**Kick-off: XY piezo nanopositioning stage**

Microscope builders and metrology labs ask us for a flat two-axis piezo stage. It shifts a sample, mask or lens in X and Y while light passes through its middle. We plan 300 a year.

**Motion**
- At least 180 µm per axis in closed loop, also against a steady 8 N side force from the user's tubing.
- Steps of 10 nm, without stick-slip.
- Axes square to each other within 2 mrad.
- First resonance along the travel above 120 Hz with a bare table.

**Loads**
- Payload up to 0.8 kg, stage level.
- A hand leaning on a table corner with 100 N, or a sideways knock, must do no damage.

**Size**
- At most 90 x 90 mm in plan, including cable exits, and 35 mm high.
- At most 400 g with plugs, cables not counted.
- A centred light path at least 35 mm across. Small dropped objects must not reach the mechanism.

**Interfaces**
- Payload: eight M2.5 threads at the corners and mid-sides of a 50 mm square. Screws enter up to 3.5 mm.
- Instrument: a flat face with M3 threads at (-33, -33), (-10, 33) and (33, -10) mm from the optical axis. The finished stage is screwed down from above.
- Our controller: -20 to 150 V and 30 mA per axis. Its sensor inputs supply 5 V and read millivolts. It has a 5-pole and a 9-pole push-pull socket, size 0B. Cables are 1.5 m long.

**Surroundings**
- Room or clean-room air, 15 to 25 °C, under 50% humidity, no vacuum.
- Wiped with isopropanol. No lubricant and no shed particles.
- The user services nothing.

Processes and suppliers are open.

The designer's answer:

**What the brief comes down to**

Steps of 10 nm without lubricant rule out sliding and rolling guides, so every motion must come from bending metal. The moving parts must clear everything round them. The side force sets the reserve of travel: I size for 10 N, a quarter above the brief. The leaning hand is a separate load case, to be caught by stops.

**Getting 180 µm out of a ceramic**

1. **Amplify the stack.** A 36 mm multilayer stack lengthens by 43 µm. Driving the table directly would take 180/43 x 36 = 151 mm of stack, and we have 90 mm.

2. **Use a bridge.** The stack spreads two yokes, and four sloping arms push two middle blocks apart. A lever could give the same ratio, but its tip swings on an arc. The arms rise 2 mm over 13 mm on one side and over 19.5 mm on the other. With rigid parts the ratio is 2/(2/13 + 2/19.5) = 7.8. Hinges, yokes and stack give way, so I expect about 6, or 255 µm. The stiffness should be about 0.19 N/µm. Both are estimates, to be tested.

3. **Keep the stack squeezed.** A 25 N spring pushes the ring against the bridge, which makes about 25 x 7.8 = 195 N on the stack. I expect 150 to 240 N over the travel. A 10 N pull the wrong way takes off at most 78 N. One stack end is bonded between two lips. The other has a hard cap whose cone rests on a ball-tipped screw. The ball lifts out, so a shove cannot pull the ceramic.

4. **Make that screw the zero adjustment.** It is M3 x 0.35 and is reached from outside. One degree moves the stack end 1 µm and the table about 6 µm.

**Two axes round one opening**

5. **Stack the axes in two layers.** Nesting both in one plate would keep the stage thin. With a 35 mm opening, however, the inner leaves would end about 30.5 mm from the centre. A 2.7 mm frame wall and a 13.9 mm bridge then reach 47 mm, past the 45 mm half-width, before any outer frame.

6. **Join the two rings back to back.** The lower frame is fixed to the base, so the rings move in X. The upper frame moves in Y against them and carries the table. The height is 5.6 + 0.4 + 8 + 2 + 8 + 0.4 + 5.6 = 30 mm.

7. **Guide each ring on four leaves,** 0.3 mm thick, 13 mm long and 8 mm deep. At 0.1 mm from centre they see 3 x 71,700 x 0.3 x 0.1/13² = 38 MPa. Each bridge hinge is 0.3 x 1.2 mm. Two share the stack force, so the pull alone gives 120/(0.3 x 8) = 50 MPa. With bending I expect about 140 MPa at work and 290 MPa at the stops. That calls for 7075 aluminium.

8. **Pin the rings together.** Two 2 mm pins stand 42 mm apart in 2.02 mm holes. The play at both ends of both pins allows 0.04/42.4 = 0.9 mrad.

**Hands, knocks and dropped screws**

9. **Stop sideways motion with the same pins.** Each enters a 2.4 mm hole, one in the base and one in the table, and meets its wall after 0.2 mm.

10. **Catch a leaning hand.** Four buffers between the frames and one on the base's corner block close after 0.1 mm.

11. **Line the light path and plug the access holes.** A fixed sleeve of 40 mm bore runs from the base to 0.4 mm below the table. The rings clear it by 0.5 mm. The mounting screws go in through three holes in the table, and two of these lead to the 2 mm gap between the frames. Left open, they would let a dropped M2.5 screw in. Each therefore has an M7 nylon screw plug, 0.5 mm below the table's face. The 6 mm core of its thread still passes the 5.5 mm screw heads, and the 2.5 mm key for the mounting screws turns the plug too.

**150 V beside millivolts**

12. **Read the ring against its frame.** A foil gauge on one leaf per axis suits the 5 V inputs. The loop can then correct creep, hysteresis and drift.

13. **Separate drive and signal.** Each has its own channels, bush and cable. The leads are staked with epoxy, because a wire slipping in a clip would add friction. Only the Y leads cross from a moving frame to a fixed one, and they hang free for 16 and 13 mm.

14. **Earth the structure.** The flexures and the cover stay bare, and a tag in the lower frame takes the earth lead.

**Making 300 a year**

- Flexures: milled from stress-relieved 7075 plate, then wire-cut. All wire cuts go straight through, and closed ones get 1.2 mm start holes.
- Base and top plate: milled 6061, anodised black, with threads and fits masked.
- Sleeve: turned from 6061 tube, slit and anodised.
- End caps: turned from 420 stainless, hardened and ground.
- Cover: laser-cut from 1.5 mm 304 stainless.
- Springs: coiled from 0.7 mm stainless wire.
- Wiring board: etched FR4, with all solder pads in one row.
- Bought: stacks, gauges, adjustment screws, pins, screws, bushes, boots, collars, insulating tape, earth parts, nylon screw plugs, cables and their plugs.

**Putting it together**

1. Bond the dowels into base and top plate, and the sleeve and board into the base.
2. Bond a stop pin and a gauge into each flexure.
3. Bond cap to stack and stack to yoke, then run the zero screw in until its ball sits in the cone.
4. Fit spring and set screw, and centre the ring.
5. Fit bushes and earth tag to the X flexure. Solder and stake the leads on both plates.
6. Screw the X flexure to the base and the Y flexure to the top plate.
7. Feed the Y leads down, lower the upper layer on to the pins, and screw the rings together from below.
8. Trim the leads and solder them to the board. Fit the cables and close the cover.
9. Centre both axes at mid voltage, lock the zero screws, and measure travel, resonance and insulation. Then screw the nylon plugs into the access holes.

**Check against the brief**

| Target | Verdict |
|---|---|
| 180 µm, unloaded | To be tested; about 255 µm expected in open loop |
| 180 µm against 8 N | To be tested at a steady temperature: 255 - 8/0.19 = 213 µm. **Missed** over the whole 15 to 25 °C: an estimated drift of 4 to 6 µm/K takes another 40 to 60 µm. Before release, stacks and bridges must grow longer, until 180 µm are left against load and drift together. The other checks here must then be repeated |
| 10 nm steps | To be tested; nothing slides |
| Square within 2 mrad | To be tested; pin play allows 0.9 mrad, and cutting errors add to it |
| Above 120 Hz | To be tested; 0.19 N/µm and about 0.18 kg moving give 163 Hz |
| 0.8 kg payload | To be tested; the leaves of the two layers should sag about 2 µm together, and about 14 µm with the payload over a corner, where the closest gap is 100 µm |
| 100 N on a corner, knocks | To be tested; the leaves alone should yield at about 140 N |
| 90 x 90 x 35 mm | Met: 79 x 75 x 30 mm over the cable boots; beyond them the cables need room to bend |
| 400 g | Met: 330 g |
| 35 mm light path | Met: 40 mm, less under 0.2 mm as the table moves |
| Dropped objects | Met with the plugs in the three access holes; the user puts them back after mounting. Through the light path nothing over 0.5 mm gets in |
| Payload and instrument threads | Met; payload threads are 4.3 mm deep |
| Controller, plugs, 1.5 m cables | Met: the stacks take -20 to 150 V, and 30 mA charge their 3 µF over these 170 V in 17 ms. The 1000 ohm gauges draw 5 mA at 5 V and give at most about 5 x 2 x 38/71,700 = 5 mV at 0.1 mm, as their grids lie just short of the leaf's ends. The plugs are size 0B with 5 and 9 poles, on cables cut to 1.5 m |
| 15 to 25 °C, dry air, wiping | Wiping: met; aluminium, stainless steel and nylon bear isopropanol. Temperature: missed in travel, as above. Air: open; full voltage should not stand for over an hour, but the brief sets no such limit. The stacks' life under steady voltage at 50% humidity must be worked out from their maker's data, and if it is too short, sealed stacks must replace them |
| No lubricant, no particles | No lubricant: met. Particles: to be tested |
| No user service | Met; adjustment is ours |

The change required before release isn't in the model yet: it still has the 36 mm stacks and their shorter bridges.

Weak spots:
- Nothing stops an upward pull, so the stage must not be lifted by its payload. The brief names no upward load, so I accept this.
- Each frame's dowels are only 10 mm apart. Play at both ends of both dowels, 0.04 mm in all, can turn an axis by 4 mrad against the mounting holes. The brief gives no limit for this, so the buyer must be asked; if 4 mrad is too much, the dowels must move further apart.
- I put stack length into travel, which leaves the axis soft. The loop has to correct steady loads.

design.py (build123d, millimetres) builds the pieces and their assembly, and ends with product, the parts list, where each made piece names the folder of its shop programs. Its other words: bodies: what moves as one, the first standing still; joins: how the copies of a body hold; joints: a tree, each at 0 in the pose drawn; stops: copies that meet at the end of a range; springs: their two ends; order: each copy with the way it comes from, and how far; show: about six seconds of the product at work; flexes: a piece that bends as the hinge; carries: the load of its use; yearly: how many are made in a year; spec: the ratings, loads, sizes and flows of such a product; harnesses: wires and cables with their ends, holds and runs, cut to length.

FILE: design.py
"""XY piezo nanopositioning stage: two stacked flexure plates, each with a piezo stack in a bridge amplifier."""
from math import atan2, degrees, dist, sqrt

from build123d import *


# Outside
SIDE, HEIGHT, CORNER = 75, 30, 3
HALF = SIDE / 2
APERTURE = 40
PLATE = 5.6  # the base's floor and the top plate
AIR = 0.4  # above and below the bright layer
GAP = 0.5  # sideways, between parts that move
LAYER = HEIGHT - 2 * (PLATE + AIR)
BLOCK = 15
BLOCK_R = 8  # inner corner
PAYLOAD_PITCH = 25
PAYLOAD_HOLES = [(i * PAYLOAD_PITCH, j * PAYLOAD_PITCH) for i in (-1, 0, 1) for j in (-1, 0, 1) if i or j]
BLOCK_MOUNT, BACK_MOUNT, SIDE_MOUNT = MOUNTS = [(-33, -33), (-10, 33), (33, -10)]
ACCESS_D = 6.5
ACCESS_SEAT, ACCESS_NECK_D = 4, 6  # in the table: depth of the plug's thread, and its core, which the heads of the mounting screws still pass
ACCESS_PLUG_D, ACCESS_PLUG_PITCH, ACCESS_PLUG_L = 7, 1, 3.5
MOUNT_D, MOUNT_SEAT = 3.4, 2.6  # ISO 273 clearance for the user's ISO 4762 M3 screws, whose heads sink into the floor
DOWELS = [(34, -32.5), (34, -22.5)]
DOWEL_D, DOWEL_L, DOWEL_SUNK = 2, 10, 0.6  # the pins in these holes
PIN_HOLE_D = 2.02  # reamed for ISO 8734 pins: a slip fit, with room for retaining compound

# Aperture sleeve
SLEEVE_SEAT_D, SLEEVE_Z, GLUE = 42, 1, 0.05
SLEEVE_D = SLEEVE_SEAT_D - GLUE
SLEEVE_L = HEIGHT - PLATE - AIR - SLEEVE_Z
SLIT, SLIT_ANGLE = 0.5, 147

# Screw threads
THREAD, THREAD_CORE, THREAD_CLEAR = 2.5, 2.05, 2.7
SMALL_THREAD, SMALL_CORE, SMALL_CLEAR = 2, 1.6, 2.4
BLIND_THREAD, BLIND_DRILL = 4.3, 5

# Flexure plate, as the upper one lies; the lower one is turned over about the diagonal
FLEX_T, SKIRT, SKIRT_CORNER, SKIRT_R = 8, 1.3, 2.5, 3.5
BETWEEN = LAYER - 2 * FLEX_T
WALL = HALF - SKIRT
INSET = WALL - GAP  # the two sides that lie behind the other plate's skirt
FRAME_SCREWS = [(0, -34), (30.5, -34), (32, 11), (-31, 23), (-31, -12)]
PAD_D = 4.6  # round each frame screw and carriage screw
FRAME_HEAD_D, FRAME_HEAD_SUNK = 4, 1.5  # the screws enter 3.1 and stay in full thread
CARRIAGE_PITCH = 35
CARRIAGE_SCREWS = [(i * CARRIAGE_PITCH / 2, j * CARRIAGE_PITCH / 2) for i in (-1, 1) for j in (-1, 1)]
CARRIAGE_PAD_H = BETWEEN / 2
CARRIAGE_BORE, CARRIAGE_R, CARRIAGE_X, CARRIAGE_FRONT, CARRIAGE_BACK = SLEEVE_SEAT_D + 2 * GAP, 26, 20, -22, 21
HEAD_ROOM_D = 5.5  # in the base, round the heads of the carriage screws
PASSAGE_D = 6.2  # lets a mounting screw through

# Two bushes take the leads down through the lower frame, and keep 150 V apart from the gauges' millivolts. Each bundle
# drops at its own place, X first, then Y: those of X lie along the wall, those of Y hang free and take up the travel
DRIVE_WAY, SENSOR_WAY = (31.5, 6.6), (31.5, 28.3)
LEAD_WAYS = [DRIVE_WAY, SENSOR_WAY]
BUSH_D, BUSH_BORE, BUSH_L, BUSH_ROOM_D = 5, 4, 8, 5.4
BUSH_SEAT_D = BUSH_D + 2 * GLUE
TAB_X, TAB_PITCH = 29.5, 0.8  # a gauge's four solder tabs
STACK_DROPS, GAUGE_DROPS, EARTH_DROP = [(30.6, 7.2), (31.8, 5.7)], [(32, TAB_X), (31, 27.5)], (32.5, 7.2)

# Lead channels in the frames' inner faces, as seen from above the stage: X first, then Y
CHANNEL_W, RELIEF_W, CHANNEL_DEPTH, WINDOW_Y = 2.5, 3, 1.5, 20.5
STACK_CHANNELS = [[(-14.5, 26), (0, 30), (14.5, 26)], [(26, -14.5), STACK_DROPS[1]]]
GAUGE_CHANNELS = [[(WINDOW_Y, TAB_X), GAUGE_DROPS[0]], [(TAB_X, WINDOW_Y), GAUGE_DROPS[1]]]
LEAF_ARCH = [(16, 25.7), (WINDOW_Y, 25)]  # the X stack's leads cross a second leaf, under a relief in the upper frame
RELIEF = [LEAF_ARCH[0], (22, 24.5)]
SIDE_CHANNEL = [LEAF_ARCH[1], (24.2, 22.5), (27.3, 10), DRIVE_WAY]

# Leads: fine-stranded, in PTFE that is etched to take epoxy. They arch clear of leaves, hinges and yokes
LEAD_D, STACK_AMPS, GAUGE_AMPS = 0.6, 0.03, 0.005
SOLDER_X, RETURN_Y, YOKE_ARCH = 17, 3.6, [(23, -25.5), (25.9, -15)]
CHANNEL_Z, ARCH_Z, RIM_Z, BUSH_STAKE_Z, BAY_Z = (13.4, 16.6), 15.5, PLATE + AIR + FLEX_T, 7.5, 2.6
BUSH_Z = RIM_Z - CHANNEL_DEPTH - BUSH_L
STACK_LOOP, GAUGE_LOOP = 16, 13  # from the last stake in the moving frame to that in the bush

# Earth tag, sunk in the bare frame of the lower flexure; leaves and screws carry the earth to base, cover and top plate
EARTH_SCREW, TAG_RING, TAG_W, TAG_T, TAG_REACH, TAG_EYE = (18.3, DRIVE_WAY[0]), 4.8, 2.5, 0.3, 6, 1.2
WASHER_D, WASHER_T = 5.5, 0.8  # over its teeth, as tightened
EARTH_SEAT_D, TAG_SLOT_W = 6, 3

# Piezo stack; its electrodes face the open sides of the bridge, 1.3 from any metal
STACK_W, STACK_L, STACK_Y = 5, 36, -28.5
ELECTRODE_L, ELECTRODE_W, ELECTRODE_T = 32, 2.5, 0.6
SEAT_X, SEAT_W, LIP = -16, 5.4, 0.8  # one end is bonded between two lips, on a packing that holds it at mid height
CAP_T, CAP_CONE = 2, 0.9  # the other end has a cap, whose cone centres it on the ball of the zero screw
CAP_X = SEAT_X + STACK_L

# Zero screw: takes up 0.3 either way in the length of stack and cap, and centres the travel from outside
ZERO_D, ZERO_PITCH, ZERO_L, ZERO_ACCESS_D, BALL_R = 3, 0.35, 6, 3.6, 1
BALL_X = CAP_X + CAP_T - CAP_CONE + BALL_R * sqrt(2)

# Bridge amplifier: 43 um of the stack become about 255 um at 0.19 N/um; 200 um are left against 10 N
SEAT_YOKE_T, SCREW_YOKE_X, SCREW_YOKE_T = 4.5, CAP_X + CAP_T + GAP, 5
ZERO_ACCESS_L = HALF - SCREW_YOKE_X - SCREW_YOKE_T - GAP / 2
WAIST, ARM_ROOT, ARM_RISE = 3.1, (3, 3.7), 2
ARM_T, HINGE_T, HINGE_L = 1.5, 0.3, 1.2

# Guide leaves and wire cuts
LEAF_T, LEAF_L, LEAF_Y = 0.3, 13, 18
ROOT_R = 0.15
START_D = 1.2
START_HOLES = [(0, STACK_Y), (13, 22.8), *[(i * x, y) for i in (-1, 1) for x, y in [(CARRIAGE_R + GAP / 2, 0), (CARRIAGE_X + GAP / 2, -20.5)]]]

# Position gauge: a full bridge in a window beside one leaf, two grids at each end of its S-bend. It reads the ring
# against the frame, so the controller also corrects what heat and load do to stack and amplifier
GAUGE_L, GAUGE_W, GAUGE_T = 11.5, 5, 0.1

# Preload spring, 25 N; with the bridge it squeezes the stack with 150 to 240 N. It is centred by a shallow seat
# and by the cone of its screw, which is locked flush, and stands 0.5 clear of the bore
SPRING_D, SPRING_WIRE, SPRING_COILS, SPRING_FREE, SPRING_FITTED = 4, 0.7, 8, 11.8, 8.4
SPRING_SEAT_D = 4.1
SET_D, SET_L, SET_CORE, SET_THREAD, SET_TIP, SET_CONE = 6, 5, 5, 5.3, 1.5, 1.3
SET_ENTERS = SET_CONE * (SPRING_D - 2 * SPRING_WIRE - SET_TIP) / (SET_D - SET_TIP)
SPRING_Y = INSET - SET_L + SET_ENTERS - SPRING_FITTED

# Rated travel, and the pins that stop a sideways push before a leaf yields.
# Each pin also enters the other ring: the two dowel X square to Y
TRAVEL = 0.2
STOP_PIN, STOP_PIN_L, STOP_PROUD, STOP_HOLE_D, STOP_HOLE_DEPTH = (22.5, -7.5), 16, 3, 2.4, 3.2
RING_PINS = [STOP_PIN, STOP_PIN[::-1]]
STOP = round((STOP_HOLE_D - DOWEL_D) / 2, 2)

# Pads between the frames and on the corner block, which catch the table when it is leant on
BUFFERS, BLOCK_BUFFER, BUFFER_D, BUFFER_GAP = [(-28, 32), (23.5, 33)], (-28, -28), 3, 0.1

# Wiring bay under the base; its outer corners are cut off for the cover's screws
BAY_X, BAY_Y, BAY_W, BAY_L, BAY_DEPTH, BAY_R, BAY_CORNER = 22.5, 15.5, 12, 38, 4.8, 2, 5
COVER_W, COVER_L, COVER_T, COVER_PLAY, REBATE = HALF - BAY_X, 2 * (HALF - BAY_Y), 1.5, 0.2, 1.65
COVER_PITCH, COVER_OFFSET, COVER_CLEAR, COVER_HEAD, COVER_SINK = 36, 3.5, 2.6, 4.48, 4.6
COVER_AT = (BAY_X + COVER_W / 2, BAY_Y)
COVER_HOLES = [(-COVER_OFFSET, i * COVER_PITCH / 2) for i in (-1, 1)]
COVER_SCREWS = [(COVER_AT[0] - x, BAY_Y + y) for x, y in COVER_HOLES]
BOARD_W, BOARD_L, BOARD_T, BOARD_R, BOARD_AT = 6.2, 37, 0.8, 1.5, (25.8, BAY_Y)
LINER_W, LINER_T = 6, 0.1  # insulates the cover from the solder joints

# The solder pads stand in one row, so that no wire lies over a joint: stacks, earth, drive cable, sensor cable, gauges
PAD_X = 1
DRIVE_LANES = [-14 + 1.5 * i for i in range(10)]
SENSOR_LANES = [1 + i for i in range(17)]

# Cables to the controller. They are cut 1.5 m long, and drawn short
CABLE_DRAWN, BEND_X, BEND_R = (96, 82), (42.5, 40), 15
CABLE_D, GROOVE_W, GROOVE_H, GROOVES = 2.6, 3.6, 2.9, (12, 20.5)
CABLE_Z = REBATE + GROOVE_H / 2
BOOT_D, BOOT_L, BOOT_X = 3.4, 7, BAY_X + BAY_W  # the cover squeezes boot and cable by a seventh
COLLAR_W, COLLAR_L, COLLAR_WALL = 5, 2, 0.4  # crimped on the jacket; wider than the groove, it takes a pull into the bay's wall
JACKET_X = BOOT_X - COLLAR_L - 1  # the jacket ends just behind the collar
PLUG_D, PLUG_L, PLUG_X, PLUG_ROWS = 9.5, 36, 3.5, (60, 50)


def swapped(points):
    """Places on the upper flexure plate, as they lie on the lower one."""
    return [(y, x) for x, y in points]


def outline():
    with BuildSketch() as square:
        Rectangle(SIDE, SIDE)
        chamfer(square.vertices(), CORNER)
    return square.sketch


def corner_block(grow=0):
    with BuildSketch() as block:
        with Locations((-HALF, -HALF)):
            RectangleRounded(2 * (BLOCK + grow), 2 * (BLOCK + grow), BLOCK_R + grow)
    return block.sketch


def bay_outline():
    with BuildSketch() as bay:
        with Locations((BAY_X + BAY_W / 2, BAY_Y)):
            Rectangle(BAY_W, BAY_L)
        chamfer(bay.vertices().group_by(Axis.X)[-1], BAY_CORNER)
        fillet(bay.vertices(), BAY_R)
    return bay.sketch


def make_base():
    with BuildPart() as base:
        extrude(outline(), PLATE)
        extrude(outline() & corner_block(), PLATE + AIR + LAYER)
        with BuildSketch(Plane.XY.offset(PLATE + AIR + LAYER)), Locations(BLOCK_BUFFER):
            Circle(BUFFER_D / 2)
        extrude(amount=AIR - BUFFER_GAP)
        with Locations([(x, y, HEIGHT) for x, y in MOUNTS]):
            CounterBoreHole(MOUNT_D / 2, ACCESS_D / 2, HEIGHT - MOUNT_SEAT)
        with Locations((0, 0, PLATE)):
            CounterBoreHole(APERTURE / 2, SLEEVE_SEAT_D / 2, PLATE - SLEEVE_Z)
            for places, d in [(swapped(FRAME_SCREWS) + COVER_SCREWS, SMALL_THREAD), (swapped(DOWELS), PIN_HOLE_D),
                              (CARRIAGE_SCREWS, HEAD_ROOM_D), (LEAD_WAYS, BUSH_ROOM_D)]:
                with Locations(places):
                    Hole(d / 2)
            with Locations(swapped([STOP_PIN])):
                Hole(STOP_HOLE_D / 2, STOP_HOLE_DEPTH)
        # rebate for the cover, wiring bay and two cable grooves
        with BuildSketch(), Locations((HALF, HALF)):
            RectangleRounded(2 * COVER_W, 2 * COVER_L, BAY_R)
        extrude(amount=REBATE, mode=Mode.SUBTRACT)
        extrude(bay_outline(), BAY_DEPTH, mode=Mode.SUBTRACT)
        with BuildSketch(), Locations([(HALF, y) for y in GROOVES]):
            Rectangle(COVER_W, GROOVE_W)
        extrude(amount=REBATE + GROOVE_H, mode=Mode.SUBTRACT)
    return base.part


def make_top_plate():
    with BuildPart() as plate:
        extrude(outline(), PLATE)
        Hole(APERTURE / 2)
        with Locations(DOWELS):
            Hole(PIN_HOLE_D / 2)
        with Locations([(x, y, PLATE) for x, y in MOUNTS]):
            CounterBoreHole(ACCESS_NECK_D / 2, ACCESS_PLUG_D / 2, ACCESS_SEAT)
        # payload face: eight ISO metric M2.5 threads on a 50 mm square; screws may go 3.5 deep,
        # and the holes are blind, so that a longer one can't reach the mechanism
        with Locations([(x, y, PLATE) for x, y in PAYLOAD_HOLES]):
            CounterBoreHole(THREAD_CORE / 2, THREAD / 2, BLIND_THREAD, BLIND_DRILL)
        # blind holes from below
        with Locations(FRAME_SCREWS):
            Hole(SMALL_CORE / 2, BLIND_DRILL)
            Hole(SMALL_THREAD / 2, BLIND_THREAD)
        with Locations(STOP_PIN):
            Hole(STOP_HOLE_D / 2, STOP_HOLE_DEPTH)
    return plate.part


def flexure_outline():
    with BuildSketch() as plan:
        with Locations((-INSET, INSET)):
            Rectangle(SIDE, SIDE, align=(Align.MIN, Align.MAX))
        chamfer(plan.vertices().group_by(Axis.X)[0], CORNER)
        add(outline(), mode=Mode.INTERSECT)
        add(corner_block(GAP), mode=Mode.SUBTRACT)
    return plan.sketch


def skirt_wall():
    with BuildLine() as wall:
        FilletPolyline((WALL, HALF), (WALL, SKIRT_CORNER - WALL), (WALL - SKIRT_CORNER, -WALL), (-HALF, -WALL), radius=SKIRT_R)
    return wall.wire()


def bridge_end(yoke_x, yoke_t):
    """The room round one yoke and its two arms."""
    (x0, y0), (x1, y1) = ARM_ROOT, (yoke_x, ARM_ROOT[1] + ARM_RISE)
    length, room, end = dist((x0, y0), (x1, y1)), ARM_T / 2 + GAP, yoke_x + yoke_t + GAP
    with BuildSketch() as cut:
        Polygon((0, 0), (end, 0), (end, y1 + room), (x1, y1 + room), (x0, y0 + room), (x0, WAIST), (0, WAIST), align=None)
        with Locations(Location(((x0 + x1) / 2, (y0 + y1) / 2), degrees(atan2(y1 - y0, x1 - x0)))):
            Rectangle(length + ARM_T, HINGE_T, mode=Mode.SUBTRACT)
            Rectangle(length - 2 * HINGE_L, ARM_T, mode=Mode.SUBTRACT)
        with Locations((yoke_x, 0)):
            Rectangle(yoke_t, 2 * y1 + ARM_T, align=(Align.MIN, Align.CENTER), mode=Mode.SUBTRACT)
        mirror(about=Plane.XZ)
    return cut.sketch


def bridge_cut():
    """The room round the stack. The stack spreads two yokes, and their four arms push frame and carriage apart."""
    with BuildSketch() as cut:
        add(bridge_end(SCREW_YOKE_X, SCREW_YOKE_T))
        add(bridge_end(-SEAT_X, SEAT_YOKE_T), rotation=180)
        with Locations((SEAT_X, 0)), GridLocations(0, SEAT_W + LIP, 1, 2):
            Rectangle(2 * LIP, LIP, mode=Mode.SUBTRACT)
    return cut.sketch


def wire_cut():
    """The slots that leave the carriage hanging in the frame on four guide leaves and the bridge."""
    with BuildSketch() as cut:
        for grow, mode in [(GAP, Mode.ADD), (0, Mode.SUBTRACT)]:
            Circle(CARRIAGE_R + grow, mode=mode)
            with Locations((0, STACK_Y)):
                Rectangle(2 * (CARRIAGE_X + grow), CARRIAGE_BACK + grow - STACK_Y, align=(Align.CENTER, Align.MIN), mode=mode)
            with GridLocations(0, 2 * LEAF_Y, 1, 2):
                Rectangle(2 * (CARRIAGE_X + LEAF_L), LEAF_T + 2 * grow, mode=mode)
        with Locations((0, CARRIAGE_FRONT)):
            Rectangle(SIDE, SIDE, align=(Align.CENTER, Align.MAX), mode=Mode.SUBTRACT)
        with Locations((0, STACK_Y)):
            add(bridge_cut())
        # window for the gauge
        with Locations((CARRIAGE_X, LEAF_Y + LEAF_T / 2)):
            Rectangle(LEAF_L, CARRIAGE_BACK + GAP - LEAF_Y - LEAF_T / 2, align=(Align.MIN, Align.MIN))
        fillet(cut.vertices(), ROOT_R)
        with Locations(BACK_MOUNT):
            Circle(PASSAGE_D / 2)
            Rectangle(PASSAGE_D, PASSAGE_D, align=(Align.CENTER, Align.MIN))
    return cut.sketch


def channels(wired):
    """Name, width and centre line of each cut for the leads, in the plate's own coordinates."""
    if not wired:
        return [("stack channel", CHANNEL_W, STACK_CHANNELS[1]), ("gauge channel", CHANNEL_W, GAUGE_CHANNELS[1]), ("relief", RELIEF_W, RELIEF)]
    return [("stack channel", CHANNEL_W, swapped(STACK_CHANNELS[0])), ("side channel", CHANNEL_W, swapped(SIDE_CHANNEL)),
            ("gauge channel", CHANNEL_W, swapped(GAUGE_CHANNELS[0])), ("slot for the earth tag", TAG_SLOT_W, [EARTH_SCREW, DRIVE_WAY[::-1]])]


def flexure(carriage_hole_d, wired):
    """z = 0 is the face toward the top plate or the base; the skirt is the bright face of the stage."""
    inner = Plane.XY.offset(-FLEX_T)
    with BuildPart() as plate:
        extrude(flexure_outline(), -LAYER)
        with BuildSketch(inner):
            with BuildLine():
                add(skirt_wall())
                Polyline((-HALF, -WALL), (-HALF, HALF), (WALL, HALF))
            make_face()
        extrude(amount=-LAYER, mode=Mode.SUBTRACT)
        for face, places, d, height in [(Plane.XY, FRAME_SCREWS, PAD_D, AIR), (inner, CARRIAGE_SCREWS, PAD_D, -CARRIAGE_PAD_H),
                                        (inner, BUFFERS, BUFFER_D, BUFFER_GAP - BETWEEN)]:
            with BuildSketch(face), Locations(places):
                Circle(d / 2)
            extrude(amount=height)
        Hole(CARRIAGE_BORE / 2)
        for places, d in [(FRAME_SCREWS, SMALL_CLEAR), (CARRIAGE_SCREWS, carriage_hole_d), (DOWELS + RING_PINS, PIN_HOLE_D),
                          ([SIDE_MOUNT], PASSAGE_D), (START_HOLES, START_D)]:
            with Locations(places):
                Hole(d / 2)
        with BuildSketch(inner), Locations(FRAME_SCREWS):
            Circle(FRAME_HEAD_D / 2)
        extrude(amount=FRAME_HEAD_SUNK, mode=Mode.SUBTRACT)
        with BuildSketch(inner):
            for _, width, line in channels(wired):
                for a, b in zip(line, line[1:]):
                    SlotCenterPoint((Vector(a) + Vector(b)) / 2, b, width)
            if wired:
                with Locations(EARTH_SCREW):
                    Circle(EARTH_SEAT_D / 2)
        extrude(amount=CHANNEL_DEPTH, mode=Mode.SUBTRACT)
        if wired:
            for places, d in [(swapped(LEAD_WAYS), BUSH_SEAT_D), ([EARTH_SCREW], THREAD)]:
                with Locations(places):
                    Hole(d / 2)
        # bore of the preload spring, opposite the bridge
        with Locations(Plane((0, INSET, -FLEX_T / 2), z_dir=(0, 1, 0))):
            CounterBoreHole(SET_CORE / 2, SET_D / 2, SET_THREAD, INSET - SPRING_Y - SPRING_WIRE)
            CounterBoreHole(SPRING_SEAT_D / 2, SET_D / 2, SET_THREAD, INSET - SPRING_Y)
        # thread of the zero screw, and the way to it through the frame
        with Locations(Plane((HALF, STACK_Y, -FLEX_T / 2), z_dir=(1, 0, 0))):
            CounterBoreHole(ZERO_D / 2, ZERO_ACCESS_D / 2, ZERO_ACCESS_L, HALF - CAP_X)
        extrude(wire_cut(), LAYER, both=True, mode=Mode.SUBTRACT)
    return plate.part


def make_x_flexure():
    return flexure(THREAD_CLEAR, wired=True)


def make_y_flexure():
    return flexure(THREAD, wired=False)


def sleeve_slit():
    with BuildSketch() as slit, PolarLocations(APERTURE / 2, 1, SLIT_ANGLE):
        Rectangle(2 * (SLEEVE_D - APERTURE), SLIT)
    return slit.sketch


def make_sleeve():
    with BuildPart() as sleeve:
        with BuildSketch():
            Circle(SLEEVE_D / 2)
            Circle(APERTURE / 2, mode=Mode.SUBTRACT)
            add(sleeve_slit(), mode=Mode.SUBTRACT)
        extrude(amount=SLEEVE_L)
    return sleeve.part


def make_cover():
    """Closes the wiring bay and clamps both cables, with their boots, in the grooves. It is bare, so that its screws earth it."""
    with BuildPart() as cover:
        with BuildSketch() as plan:
            Rectangle(COVER_W - 2 * COVER_PLAY, COVER_L - 2 * COVER_PLAY)
            corner = plan.vertices().group_by(Axis.X)[0].sort_by(Axis.Y)[-1]
            fillet(plan.vertices() - [corner], BAY_R)
            chamfer(plan.vertices().sort_by_distance(corner)[0], CORNER)
        extrude(amount=COVER_T)
        with Locations([(x, y, COVER_T) for x, y in COVER_HOLES]):
            CounterSinkHole(COVER_CLEAR / 2, COVER_SINK / 2, counter_sink_angle=90)
    return cover.part


def make_board():
    with BuildPart() as board:
        with BuildSketch():
            RectangleRounded(BOARD_W, BOARD_L, BOARD_R)
        extrude(amount=BOARD_T)
    return board.part


def make_cap():
    with BuildPart() as cap:
        with BuildSketch(Plane.XZ):
            Polygon((0, 0), (STACK_W / 2, 0), (STACK_W / 2, CAP_T), (CAP_CONE, CAP_T), (0, CAP_T - CAP_CONE), align=None)
        revolve(axis=Axis.Z)
    return cap.part


def make_spring():
    with BuildPart() as spring:
        with BuildSketch():
            Circle(SPRING_D / 2)
            Circle(SPRING_D / 2 - SPRING_WIRE, mode=Mode.SUBTRACT)
        extrude(amount=SPRING_FITTED)
    return spring.part


# Bought parts
def make_stack():
    with BuildPart() as stack:
        Box(STACK_L, STACK_W, STACK_W)
        Box(ELECTRODE_L, ELECTRODE_W, STACK_W + 2 * ELECTRODE_T)
    return stack.part


def foil(length, width, thickness):
    with BuildPart() as part:
        Box(length, width, thickness, align=(Align.CENTER, Align.CENTER, Align.MIN))
    return part.part


def make_gauge():
    return foil(GAUGE_L, GAUGE_W, GAUGE_T)


def make_liner():
    return foil(LINER_W, BOARD_L, LINER_T)


def make_collar():
    with BuildPart() as collar:
        with BuildSketch():
            SlotOverall(COLLAR_W, GROOVE_H, rotation=90)
            offset(amount=-COLLAR_WALL, mode=Mode.SUBTRACT)
        extrude(amount=-COLLAR_L)
    return collar.part


def tube(d, bore, length):
    with BuildPart() as part:
        Cylinder(d / 2, length, align=(Align.CENTER, Align.CENTER, Align.MIN))
        Hole(bore / 2)
    return part.part


def make_bush():
    return tube(BUSH_D, BUSH_BORE, BUSH_L)


def make_boot():
    return tube(BOOT_D, CABLE_D, BOOT_L)


def make_washer():
    return tube(WASHER_D, THREAD_CLEAR, WASHER_T)


def make_tag():
    with BuildPart() as tag:
        with BuildSketch():
            Circle(TAG_RING / 2)
            SlotCenterPoint((TAG_REACH / 2, 0), (TAG_REACH, 0), TAG_W)
        extrude(amount=TAG_T)
        Hole(THREAD_CLEAR / 2)
        with Locations((TAG_REACH, 0)):
            Hole(TAG_EYE / 2)
    return tag.part


def turned(profile, key=0, key_depth=0):
    """A round part from its (radius, z) profile, top first, with a hexagon socket for a key."""
    top, bottom = profile[0][1], profile[-1][1]
    with BuildPart() as part:
        with BuildSketch(Plane.XZ):
            Polygon((0, top), *profile, (0, bottom), align=None)
        revolve(axis=Axis.Z)
        if key:
            with BuildSketch(Plane.XY.offset(top)):
                RegularPolygon(key / 2, 6, major_radius=False)
            extrude(amount=-key_depth, mode=Mode.SUBTRACT)
    return part.part


def make_frame_screw():
    return turned([(1.75, 2), (1.9, 1.8), (1.9, 0), (SMALL_THREAD / 2, 0), (SMALL_THREAD / 2, -10)], 1.5, 1)


def make_earth_screw():
    return turned([(1.1, 1.4), (1.9, 0.9), (2.35, 0.3), (2.35, 0), (THREAD / 2, 0), (THREAD / 2, -5)], 1.5, 1)


def make_carriage_screw():
    return turned([(2.05, 2.5), (2.25, 2.3), (2.25, 0), (THREAD / 2, 0), (THREAD / 2, -16)], 2, 1.3)


def make_cover_screw():
    return turned([(COVER_HEAD / 2, 0), (SMALL_THREAD / 2, (SMALL_THREAD - COVER_HEAD) / 2), (SMALL_THREAD / 2, -5)], 1.3, 0.8)


def make_set_screw():
    return turned([(SET_D / 2, 0), (SET_D / 2, SET_CONE - SET_L), (SET_TIP / 2, -SET_L)], 3, 2)


def make_zero_screw():
    """The origin is the centre of the ball."""
    with BuildPart() as screw:
        add(turned([(ZERO_D / 2, ZERO_L - BALL_R), (ZERO_D / 2, 0.5), (1.2, 0.2)], 1.5, 1.5))
        Sphere(BALL_R)
    return screw.part


def pin(length):
    r = DOWEL_D / 2
    return turned([(r - 0.1, length), (r, length - 0.1), (r, 0.35), (r - 0.1, 0)])


def make_dowel():
    return pin(DOWEL_L)


def make_stop_pin():
    return pin(STOP_PIN_L)


def make_plug():
    return turned([(3.5, PLUG_L), (3.5, 26), (PLUG_D / 2, 26), (PLUG_D / 2, 11), (4, 10), (4, 6), (2.2, 0)])


def make_access_plug():
    """Keeps dropped objects out of an access hole. It takes the same key as the mounting screws."""
    return turned([(ACCESS_PLUG_D / 2, ACCESS_PLUG_L), (ACCESS_PLUG_D / 2, 0)], 2.5, 2)


# Where the parts lie
UPPER = Location((0, 0, HEIGHT - PLATE - AIR))
LOWER = Location((0, 0, PLATE + AIR), (1, 1, 0), 180)
AXES = (LOWER, UPPER)
STACK_AT = Pos(0, STACK_Y, -FLEX_T / 2)
GAUGE_AT = Pos(CARRIAGE_X + LEAF_L / 2, LEAF_Y + LEAF_T / 2, -FLEX_T / 2) * Rot(-90, 0, 0)
SPRING_AT = Pos(0, SPRING_Y, -FLEX_T / 2) * Rot(-90, 0, 0)
OVER, ALONG_X = Rot(0, 180, 0), Rot(0, 90, 0)
BOARD_PLACE = Pos(*BOARD_AT, BAY_DEPTH) * OVER
TAG_PLACE = LOWER * Pos(*EARTH_SCREW, CHANNEL_DEPTH - WASHER_T - FLEX_T) * OVER
FRAMES = ("base", "carriage")


def at(place, x=0, y=0, z=0):
    return [round(v, 2) for v in (place * Pos(x, y, z)).position]


# Wiring. Each plate gets its leads on the bench. They are left long to be threaded through the bushes,
# and are trimmed and soldered to the board once the two rings are screwed together
WIRED_AFTER, JOINED = ("Earth screw-1", "Preload screw-2"), "Carriage screw-1"
BRIDGE = ["EXC_P", "SIG_P", "SIG_N", "EXC_N"]
SENSOR_NETS = [f"{name}_{wire}" for name in "XY" for wire in BRIDGE]
SENSOR_COLOURS = ["red", "green", "white", "black", "orange", "blue", "grey", "brown"]
SENSOR_CORES = [(net, colour, GAUGE_AMPS) for net, colour in zip(SENSOR_NETS, SENSOR_COLOURS)]
DRIVE_CORES = [("X_DRIVE", "red", STACK_AMPS), ("GND", "black", STACK_AMPS), ("GND", "blue", STACK_AMPS), ("Y_DRIVE", "orange", STACK_AMPS), ("EARTH", "green-yellow", 0)]


def way(place, *v):
    return at(Rot(*place.orientation), *v)


def dressed(*via, **cover):
    return {"via": list(via), "dressed": True, **cover}


def twisted(*via):
    return dressed(*via, cover="twisted")


def pads(ref, after=JOINED):
    return {"board": "Wiring board-1", "ref": ref, "out": [1, 0, -0.3], "after": after}


def in_channel(axis, a, b, share):
    return [round(p + share * (q - p), 2) for p, q in zip(a, b)] + [CHANNEL_Z[axis]]


def stake(axis, a, b, share=0.5):
    """A bead of epoxy in a channel: unlike a clip, it lets nothing slip, and so adds no friction to the travel."""
    return {"by": "glue", "on": f"{'XY'[axis]} flexure-1", "at": in_channel(axis, a, b, share), "along": list(Vector(b) - Vector(a))}


def at_wall(n, drop, z):
    """Where a bundle that enters a bush at `drop` lies against its wall."""
    outward = (Vector(drop) - LEAD_WAYS[n]).normalized()
    return at(Pos(outward * (BUSH_BORE / 2 - LEAD_D)), *LEAD_WAYS[n], z)


def bush_stake(axis, n, drop):
    return {"by": "glue", "on": f"Lead bush-{n + 1}", "at": at_wall(n, drop, BUSH_STAKE_Z), "along": [0, 0, -1], "after": (WIRED_AFTER[0], JOINED)[axis]}


def stack_leads(axis):
    """The return comes round the stack from its outer electrode. Both leads cross yoke and leaf side by side, and are twisted from the first stake on."""
    name, copy, stack = "XY"[axis], f"Piezo stack-{axis + 1}", AXES[axis] * STACK_AT
    line, drop, z = STACK_CHANNELS[axis], STACK_DROPS[axis], CHANNEL_Z[axis]
    face, gap = STACK_W / 2 + ELECTRODE_T + LEAD_D / 2, (FLEX_T - LAYER) / 2
    holds = {"first": stake(axis, *line[:2], 0.3), "bush": bush_stake(axis, 0, drop)}
    plus, minus = [[at(AXES[axis], x + side * LEAD_D, y, -LAYER / 2) for x, y in YOKE_ARCH] for side in (1, -1)]
    runs = [dressed("plus", *plus, "first"),
            dressed("minus", at(stack, SOLDER_X, RETURN_Y, face), at(stack, SOLDER_X, RETURN_Y, gap), *minus, "first")]
    if name == "X":
        holds |= {"second": stake(0, *line[1:]), "third": stake(0, *SIDE_CHANNEL[1:3])}
        runs += [twisted("first", [*line[1], z], "second"),
                 twisted("second", *[[*p, ARCH_Z] for p in LEAF_ARCH], [*SIDE_CHANNEL[1], RIM_Z], "third"),
                 twisted("third", [*SIDE_CHANNEL[2], RIM_Z], [*drop, RIM_Z], "bush")]
    else:
        holds |= {"second": stake(1, *line, 0.65)}
        runs += [twisted("first", "second"), {"via": ["second", STACK_LOOP, [*drop, RIM_Z], "bush"], "cover": "twisted"}]
    return {"name": f"{name} stack", "after": WIRED_AFTER[axis],
            "ends": {"plus": {"on": copy, "by": "solder", "at": at(stack, SOLDER_X, 0, -face), "out": way(stack, 1, 0.2, -0.3)},
                     "minus": {"on": copy, "by": "solder", "at": at(stack, SOLDER_X, -1, face), "out": way(stack, 0, 1, 0)},
                     "board": pads(f"J{3 + axis}")},
            "holds": holds, "runs": [*runs, twisted("bush", at_wall(0, drop, BAY_Z), "board")],
            "wires": [[f"{name}_DRIVE", "plus.1", "board.1", "AWG32 PTFE flex red", STACK_AMPS], ["GND", "minus.1", "board.2", "AWG32 PTFE flex black", STACK_AMPS]]}


def gauge_leads(axis):
    """Four twisted leads, from the tabs near the frame's end of the leaf. The earthed metal round them is their screen."""
    name, gauge, drop = "XY"[axis], AXES[axis] * GAUGE_AT, GAUGE_DROPS[axis]
    down = twisted("frame", [*drop, RIM_Z], "bush") if name == "X" else {"via": ["frame", GAUGE_LOOP, [*drop, RIM_Z], "bush"], "cover": "twisted"}
    return {"name": f"{name} gauge", "after": WIRED_AFTER[axis],
            "ends": {"gauge": {"on": f"Strain gauge-{axis + 1}", "by": "solder", "at": at(gauge, TAB_X - CARRIAGE_X - LEAF_L / 2, 0, GAUGE_T),
                               "out": way(gauge, 0, 1, 0.8), "row": way(gauge, 1, 0, 0), "pitch": TAB_PITCH},
                     "board": pads(f"J{5 + axis}")},
            "holds": {"frame": stake(axis, *GAUGE_CHANNELS[axis], 0.45), "bush": bush_stake(axis, 1, drop)},
            "runs": [twisted("gauge", in_channel(axis, *GAUGE_CHANNELS[axis], 0), "frame"), down, twisted("bush", at_wall(1, drop, BAY_Z), "board")],
            "wires": [[f"{name}_{wire}", f"gauge.{n}", f"board.{n}", f"AWG36 PTFE flex {colour}", GAUGE_AMPS] for n, (wire, colour) in enumerate(zip(BRIDGE, SENSOR_COLOURS), 1)]}


def earth_lead():
    return {"name": "Earth", "after": WIRED_AFTER[0],
            "ends": {"tag": {"on": "Earth tag-1", "by": "solder", "at": at(TAG_PLACE, TAG_REACH - TAG_EYE, 0, TAG_T + LEAD_D / 2), "out": [0, -1, 0]}, "board": pads("J7")},
            "holds": {"bush": bush_stake(0, 0, EARTH_DROP)},
            "runs": [dressed("tag", [*EARTH_DROP, RIM_Z], "bush", at_wall(0, EARTH_DROP, BAY_Z), "board")],
            "wires": [["EARTH", "tag.1", "board.1", "AWG30 PTFE flex green-yellow"]]}


def cable(n, name, cores, poles):
    """From its plug through the clamped boot. The jacket ends behind the collar, and the cores fan out to the pads.
    The screen's drain wire, in a clear sleeve, is earthed on the last pin and pad."""
    y, row, collar = GROOVES[n], PLUG_ROWS[n], f"Cable collar-{n + 1}"
    bow = [at(Pos(BEND_X[n], row - BEND_R if turn > 0 else y + BEND_R) * Rot(Z=turn), BEND_R, 0, CABLE_D / 2) for turn in range(60, -61, -30)]
    wires = [*enumerate(cores, 1), (poles, ("EARTH", "clear", 0))]
    return {"name": f"{name} cable", "after": collar,
            "ends": {"plug": {"on": f"{name} plug-1", "drawn": f"{name} plug-1", "by": f"push-pull {poles}", "at": [PLUG_X, row, PLUG_D / 2], "out": [1, 0, 0]},
                     "strip": {"by": "strip", "at": [JACKET_X, y, CABLE_Z], "along": [-1, 0, 0]}, "board": pads(f"J{n + 1}", collar)},
            "holds": {"boot": {"by": f"Cable boot-{n + 1}", "at": [BOOT_X + BOOT_L / 2, y, CABLE_Z], "along": [-1, 0, 0]}},
            "runs": [["plug", CABLE_DRAWN[n], *bow, "boot"], dressed("boot", "strip", "board")],
            "cables": [{"kind": f"{len(cores)}xAWG30 screened PTFE cable", "d": CABLE_D, "from": "plug", "to": "strip",
                        "cores": [[net, str(pin), str(pin), colour, amps] for pin, (net, colour, amps) in wires]}],
            "wires": [[net, f"strip.{pin}", f"board.{pin}", f"AWG30 PTFE {colour}", amps] for pin, (net, colour, amps) in wires]}


def copies(piece, axis, each=1):
    return [f"{piece}-{axis * each + n + 1}" for n in range(each)]


def flexure_steps(axis, name):
    """Pin, gauge, stack and spring go into a flexure plate on the bench."""
    right, back, up, down = [way(AXES[axis], *v) for v in [(1, 0, 0), (0, 1, 0), (0, 0, 1), (0, 0, -1)]]
    ways = {"Stop pin": up, "Strain gauge": down, "Piezo stack": down, "End cap": down, "Zero screw": right, "Preload spring": back, "Preload screw": back}
    return [{"put": [f"{name} flexure-1"]}, *[{"put": copies(piece, axis), "from": side, "travel": 25} for piece, side in ways.items()]]


if __name__ == "__main__":
    stack, gauge, cap, spring, dowel, plug = make_stack(), make_gauge(), make_cap(), make_spring(), make_dowel(), make_plug()
    set_screw, frame_screw, carriage_screw, cover_screw = make_set_screw(), make_frame_screw(), make_carriage_screw(), make_cover_screw()
    assembly = Compound(children=[
        Location() * make_base(),  # Base-1
        Pos(0, 0, SLEEVE_Z) * make_sleeve(),  # Sleeve-1
        LOWER * make_x_flexure(),  # X flexure-1
        UPPER * make_y_flexure(),  # Y flexure-1
        Pos(0, 0, HEIGHT - PLATE) * make_top_plate(),  # Top plate-1
        *[axis * STACK_AT * Pos(SEAT_X + STACK_L / 2) * stack for axis in AXES],  # Piezo stack
        *[axis * STACK_AT * Pos(CAP_X) * ALONG_X * cap for axis in AXES],  # End cap
        *[axis * STACK_AT * Pos(BALL_X) * ALONG_X * make_zero_screw() for axis in AXES],  # Zero screw
        *[axis * GAUGE_AT * gauge for axis in AXES],  # Strain gauge
        *[axis * SPRING_AT * spring for axis in AXES],  # Preload spring
        *[axis * SPRING_AT * Pos(0, 0, INSET - SPRING_Y) * set_screw for axis in AXES],  # Preload screw
        *[axis * Pos(x, y, AIR + PLATE - DOWEL_SUNK - DOWEL_L) * dowel for axis in AXES for x, y in DOWELS],  # Dowel
        *[axis * Pos(*STOP_PIN, STOP_PROUD - STOP_PIN_L) * make_stop_pin() for axis in AXES],  # Stop pin
        *[axis * Pos(x, y, FRAME_HEAD_SUNK - FLEX_T) * OVER * frame_screw for axis in AXES for x, y in FRAME_SCREWS],  # Frame screw
        *[Pos(x, y, PLATE + AIR) * OVER * carriage_screw for x, y in CARRIAGE_SCREWS],  # Carriage screw
        *[Pos(x, y, BUSH_Z) * make_bush() for x, y in LEAD_WAYS],  # Lead bush
        TAG_PLACE * Pos(0, 0, -WASHER_T) * make_washer(),  # Earth washer-1
        TAG_PLACE * make_tag(),  # Earth tag-1
        TAG_PLACE * Pos(0, 0, TAG_T) * make_earth_screw(),  # Earth screw-1
        BOARD_PLACE * make_board(),  # Wiring board-1
        *[Pos(BOOT_X, y, CABLE_Z) * ALONG_X * make_boot() for y in GROOVES],  # Cable boot
        *[Pos(BOOT_X, y, CABLE_Z) * ALONG_X * make_collar() for y in GROOVES],  # Cable collar
        Pos(BOARD_AT[0], BAY_Y, REBATE) * make_liner(),  # Cover liner-1
        Pos(*COVER_AT, REBATE) * OVER * make_cover(),  # Cover-1
        *[Pos(x, y, REBATE - COVER_T + (COVER_SINK - COVER_HEAD) / 2) * OVER * cover_screw for x, y in COVER_SCREWS],  # Cover screw
        *[Pos(x, y, HEIGHT - ACCESS_SEAT) * make_access_plug() for x, y in MOUNTS],  # Access plug
        Pos(PLUG_X, PLUG_ROWS[0], PLUG_D / 2) * Rot(0, -90, 0) * plug,  # Drive plug-1
        Pos(PLUG_X, PLUG_ROWS[1], PLUG_D / 2) * Rot(0, -90, 0) * plug,  # Sensor plug-1
    ])

DARK = "black anodised aluminium"
STAINLESS = {"material": "stainless steel 304", "finish": "stainless steel"}
HARDENED = {"material": "hardened steel, 60 HRC", "finish": "ground steel"}
EARTH = ["Earth washer-1", "Earth tag-1", "Earth screw-1"]
FRAME_PARTS = ("Piezo stack", "End cap", "Zero screw", "Strain gauge", "Preload spring", "Preload screw")
UP, DOWN = [0, 0, 1], [0, 0, -1]
product = {
    "name": "XY piezo nanopositioning stage",
    "yearly": 300,
    "pieces": {
        # base and flexures are cut from stress-relieved plate, T651
        "Base": {"folder": "base", "material": "aluminium 6061-T6", "finish": DARK},
        "Top plate": {"folder": "top_plate", "material": "aluminium 6061-T6", "finish": DARK},
        "X flexure": {"folder": "x_flexure", "material": "aluminium 7075-T6", "finish": "aluminium"},
        "Y flexure": {"folder": "y_flexure", "material": "aluminium 7075-T6", "finish": "aluminium"},
        "Sleeve": {"folder": "sleeve", "material": "aluminium 6061-T6", "finish": DARK},
        "Cover": {"folder": "cover", **STAINLESS},
        "End cap": {"folder": "end_cap", "material": "stainless steel 420", "finish": "stainless steel"},
        "Preload spring": {"folder": "preload_spring", "material": "stainless spring steel 301", "finish": "stainless steel"},
        "Wiring board": {"folder": "wiring_board", "material": "FR4", "finish": "green plastic"},
        "Piezo stack": {"bought": "multilayer piezo stack 5 x 5 x 36, -20 to 150 V, 43 um, 1000 N, 3 uF, 1 W", "material": "ceramic PZT", "finish": "#d9772b paint", "grams": 7},
        "Strain gauge": {"bought": "foil strain gauge, full bridge for a double-bending beam, 1000 ohm, 5 V", "material": "polyimide", "finish": "#b8862b plastic", "grams": 0.05},
        "Lead bush": {"bought": "nylon tube 5 x 4, 8 long", "material": "PA6", "finish": "white plastic", "grams": 0.06},
        "Cable boot": {"bought": "rubber cable sleeve 2.6 x 3.4, 7 long", "material": "rubber", "finish": "black rubber", "grams": 0.04},
        "Cable collar": {"bought": "crimp ferrule 4.2 x 3.4, 2 long, crimped flat", "material": "copper, tinned", "finish": "tinned", "grams": 0.09},
        "Cover liner": {"bought": "polyimide adhesive tape 6 x 0.1, 37 long", "material": "polyimide", "finish": "#b8862b plastic", "grams": 0.03},
        "Earth washer": {"bought": "toothed lock washer M2.5, DIN 6798 A, 2.7 x 5.5 x 0.4", **STAINLESS, "grams": 0.04},
        "Earth tag": {"bought": "solder tag M2.5, straight, 9.7 long", "material": "brass, tinned", "finish": "tinned", "grams": 0.06},
        "Earth screw": {"bought": "ISO7380 M2.5x5", **STAINLESS},
        "Preload screw": {"bought": "set screw M6 x 5, cone point, ISO 4027", **STAINLESS, "grams": 0.7,
                          "threads": [{"male": True, "d": SET_D, "pitch": 1, "from": [0, 0, 0], "to": [0, 0, SET_CONE - SET_L]}]},
        "Zero screw": {"bought": "fine adjustment screw M3 x 0.35, 6 long, hardened ball tip", **STAINLESS, "grams": 0.3,
                       "threads": [{"male": True, "d": ZERO_D, "pitch": ZERO_PITCH, "from": [0, 0, ZERO_L - BALL_R], "to": [0, 0, 0.5]}]},
        "Dowel": {"bought": "hardened dowel pin 2 m6 x 10, steel, ISO 8734", **HARDENED, "grams": 0.25},
        "Stop pin": {"bought": "hardened dowel pin 2 m6 x 16, steel, ISO 8734", **HARDENED, "grams": 0.4},
        "Frame screw": {"bought": "ISO4762 M2x10", **STAINLESS},
        "Carriage screw": {"bought": "ISO4762 M2.5x16", **STAINLESS},
        "Cover screw": {"bought": "ISO10642 M2x5", **STAINLESS},
        "Access plug": {"bought": "nylon set screw M7 x 1, 3.5 long, flat point, turned to order", "material": "PA6", "finish": "black plastic", "grams": 0.14,
                        "threads": [{"male": True, "d": ACCESS_PLUG_D, "pitch": ACCESS_PLUG_PITCH, "from": [0, 0, ACCESS_PLUG_L], "to": [0, 0, 0]}]},
        "Drive plug": {"bought": "push-pull plug, size 0B, 5 poles, 250 V", "material": "brass C360", "finish": "chrome", "grams": 9},
        "Sensor plug": {"bought": "push-pull plug, size 0B, 9 poles, 50 V", "material": "brass C360", "finish": "chrome", "grams": 9},
    },
    # the carriage is the two rings, with the pins and screws that join them. Each flexure plate is one piece and stands in one body:
    # in truth the X ring moves with the carriage, and the Y frame with the table
    "bodies": {
        "base": ["Base-1"],
        "carriage": ["Y flexure-1", *copies("Stop pin", 0, 2), *copies("Carriage screw", 0, 4), *[f"{piece}-2" for piece in FRAME_PARTS]],
        "table": ["Top plate-1", *copies("Dowel", 1, 2), *copies("Frame screw", 1, 5), *copies("Access plug", 0, 3)],
    },
    # all screws but the access plugs are also thread-locked, and the soldered wires staked with epoxy
    "joins": [["Sleeve-1", "Base-1", "glue"], ["Wiring board-1", "Base-1", "glue"], ["Cover liner-1", "Cover-1", "glue"],
              *[[bush, "X flexure-1", "glue"] for bush in copies("Lead bush", 0, 2)],
              # epoxy keeps each collar against the wall, so that neither a push nor a twist of the cable reaches the joints
              *[[collar, "Base-1", "glue"] for collar in copies("Cable collar", 0, 2)],
              *[[f"{piece}-{n}", f"{name} flexure-1", "glue"] for n, name in enumerate("XY", 1) for piece in ("Strain gauge", "Piezo stack", "Stop pin")],
              # the ball lifts out of the cap, so a push on the table can't pull the ceramic
              *[[f"End cap-{n}", f"Piezo stack-{n}", "glue"] for n in (1, 2)],
              *[[dowel, plate, "glue"] for i, plate in enumerate(("Base-1", "Top plate-1")) for dowel in copies("Dowel", i, 2)]],
    # the stacks drive the middle two thirds of each range; only a push from outside reaches the stops
    "joints": [
        {"name": "x", "type": "slide", "on": "base", "moves": "carriage", "at": at(LOWER, z=-FLEX_T / 2), "axis": [1, 0, 0], "range": [-STOP, STOP], "flexes": "X flexure-1"},
        {"name": "y", "type": "slide", "on": "carriage", "moves": "table", "at": at(UPPER, z=-FLEX_T / 2), "axis": [0, -1, 0], "range": [-STOP, STOP], "flexes": "Y flexure-1"},
    ],
    "stops": [{"joint": joint, "at": end, "between": pair} for joint, pair in [("x", ["Stop pin-1", "Base-1"]), ("y", ["Top plate-1", "Stop pin-2"])] for end in (-STOP, STOP)],
    # each spring pushes from the set screw in the frame on to the ring; both belong to one plate, and so to one body
    "springs": [{"copy": f"Preload spring-{i + 1}", "from": [FRAMES[i], at(axis * SPRING_AT)], "to": [FRAMES[i], at(axis * SPRING_AT, z=SPRING_FITTED)]}
                for i, axis in enumerate(AXES)],
    "harnesses": [stack_leads(0), gauge_leads(0), earth_lead(), stack_leads(1), gauge_leads(1), cable(0, "Drive", DRIVE_CORES, 5), cable(1, "Sensor", SENSOR_CORES, 9)],
    "order": [
        {"put": ["Base-1"]},
        {"put": ["Sleeve-1", *copies("Dowel", 0, 2)], "from": UP, "travel": 30},
        {"put": ["Wiring board-1"], "from": DOWN, "travel": 15},
        {"group": "x layer", "steps": [*flexure_steps(0, "X"), {"put": copies("Lead bush", 0, 2), "from": DOWN, "travel": 15},
                                       *[{"put": [copy], "from": UP, "travel": 15} for copy in EARTH]]},
        {"put": ["@x layer"], "from": UP, "travel": 35},
        {"put": copies("Frame screw", 0, 5), "from": UP, "travel": 30},
        {"group": "top", "steps": [{"put": ["Top plate-1"]}, {"put": copies("Dowel", 1, 2), "from": DOWN, "travel": 15}]},
        {"group": "y layer", "steps": [*flexure_steps(1, "Y"), {"put": ["@top"], "from": UP, "travel": 15},
                                       {"put": copies("Frame screw", 1, 5), "from": DOWN, "travel": 30}]},
        {"put": ["@y layer"], "from": UP, "travel": 35},
        {"put": copies("Carriage screw", 0, 4), "from": DOWN, "travel": 30},
        {"put": ["Drive plug-1", "Sensor plug-1"], "from": UP, "travel": 40},
        *[{"put": copies(piece, 0, 2), "from": DOWN, "travel": 15} for piece in ("Cable boot", "Cable collar")],
        {"group": "cover", "steps": [{"put": ["Cover-1"]}, {"put": ["Cover liner-1"], "from": UP, "travel": 10}]},
        {"put": ["@cover"], "from": DOWN, "travel": 15},
        {"put": copies("Cover screw", 0, 2), "from": DOWN, "travel": 15},
        {"put": copies("Access plug", 0, 3), "from": UP, "travel": 15},
    ],
    "show": [{"move": {"x": i * TRAVEL / 2, "y": j * TRAVEL / 2}, "seconds": 1} for i, j in [(1, 1), (-1, 1), (-1, -1), (1, -1), (1, 1), (0, 0)]],
    "carries": [{"on": ["Top plate-1"], "newtons": 10}],
    "spec": {
        "size": [None, None, HEIGHT], "grams": 330, "volts": 150, "watts": 2, "range_c": [15, 25],
        "mates": [["Top plate-1", "M2.5"], ["Top plate-1", f"holes {2 * PAYLOAD_PITCH}"], ["Base-1", "flat mounting face"]],
        # the motor is the piezo stack, and its rating is the blocked force behind the bridge
        "work": [{"drive": joint, "by": "motor", "out": joint, "travel": TRAVEL, "newtons": 10, "rated": 48} for joint in "xy"],
    },
}
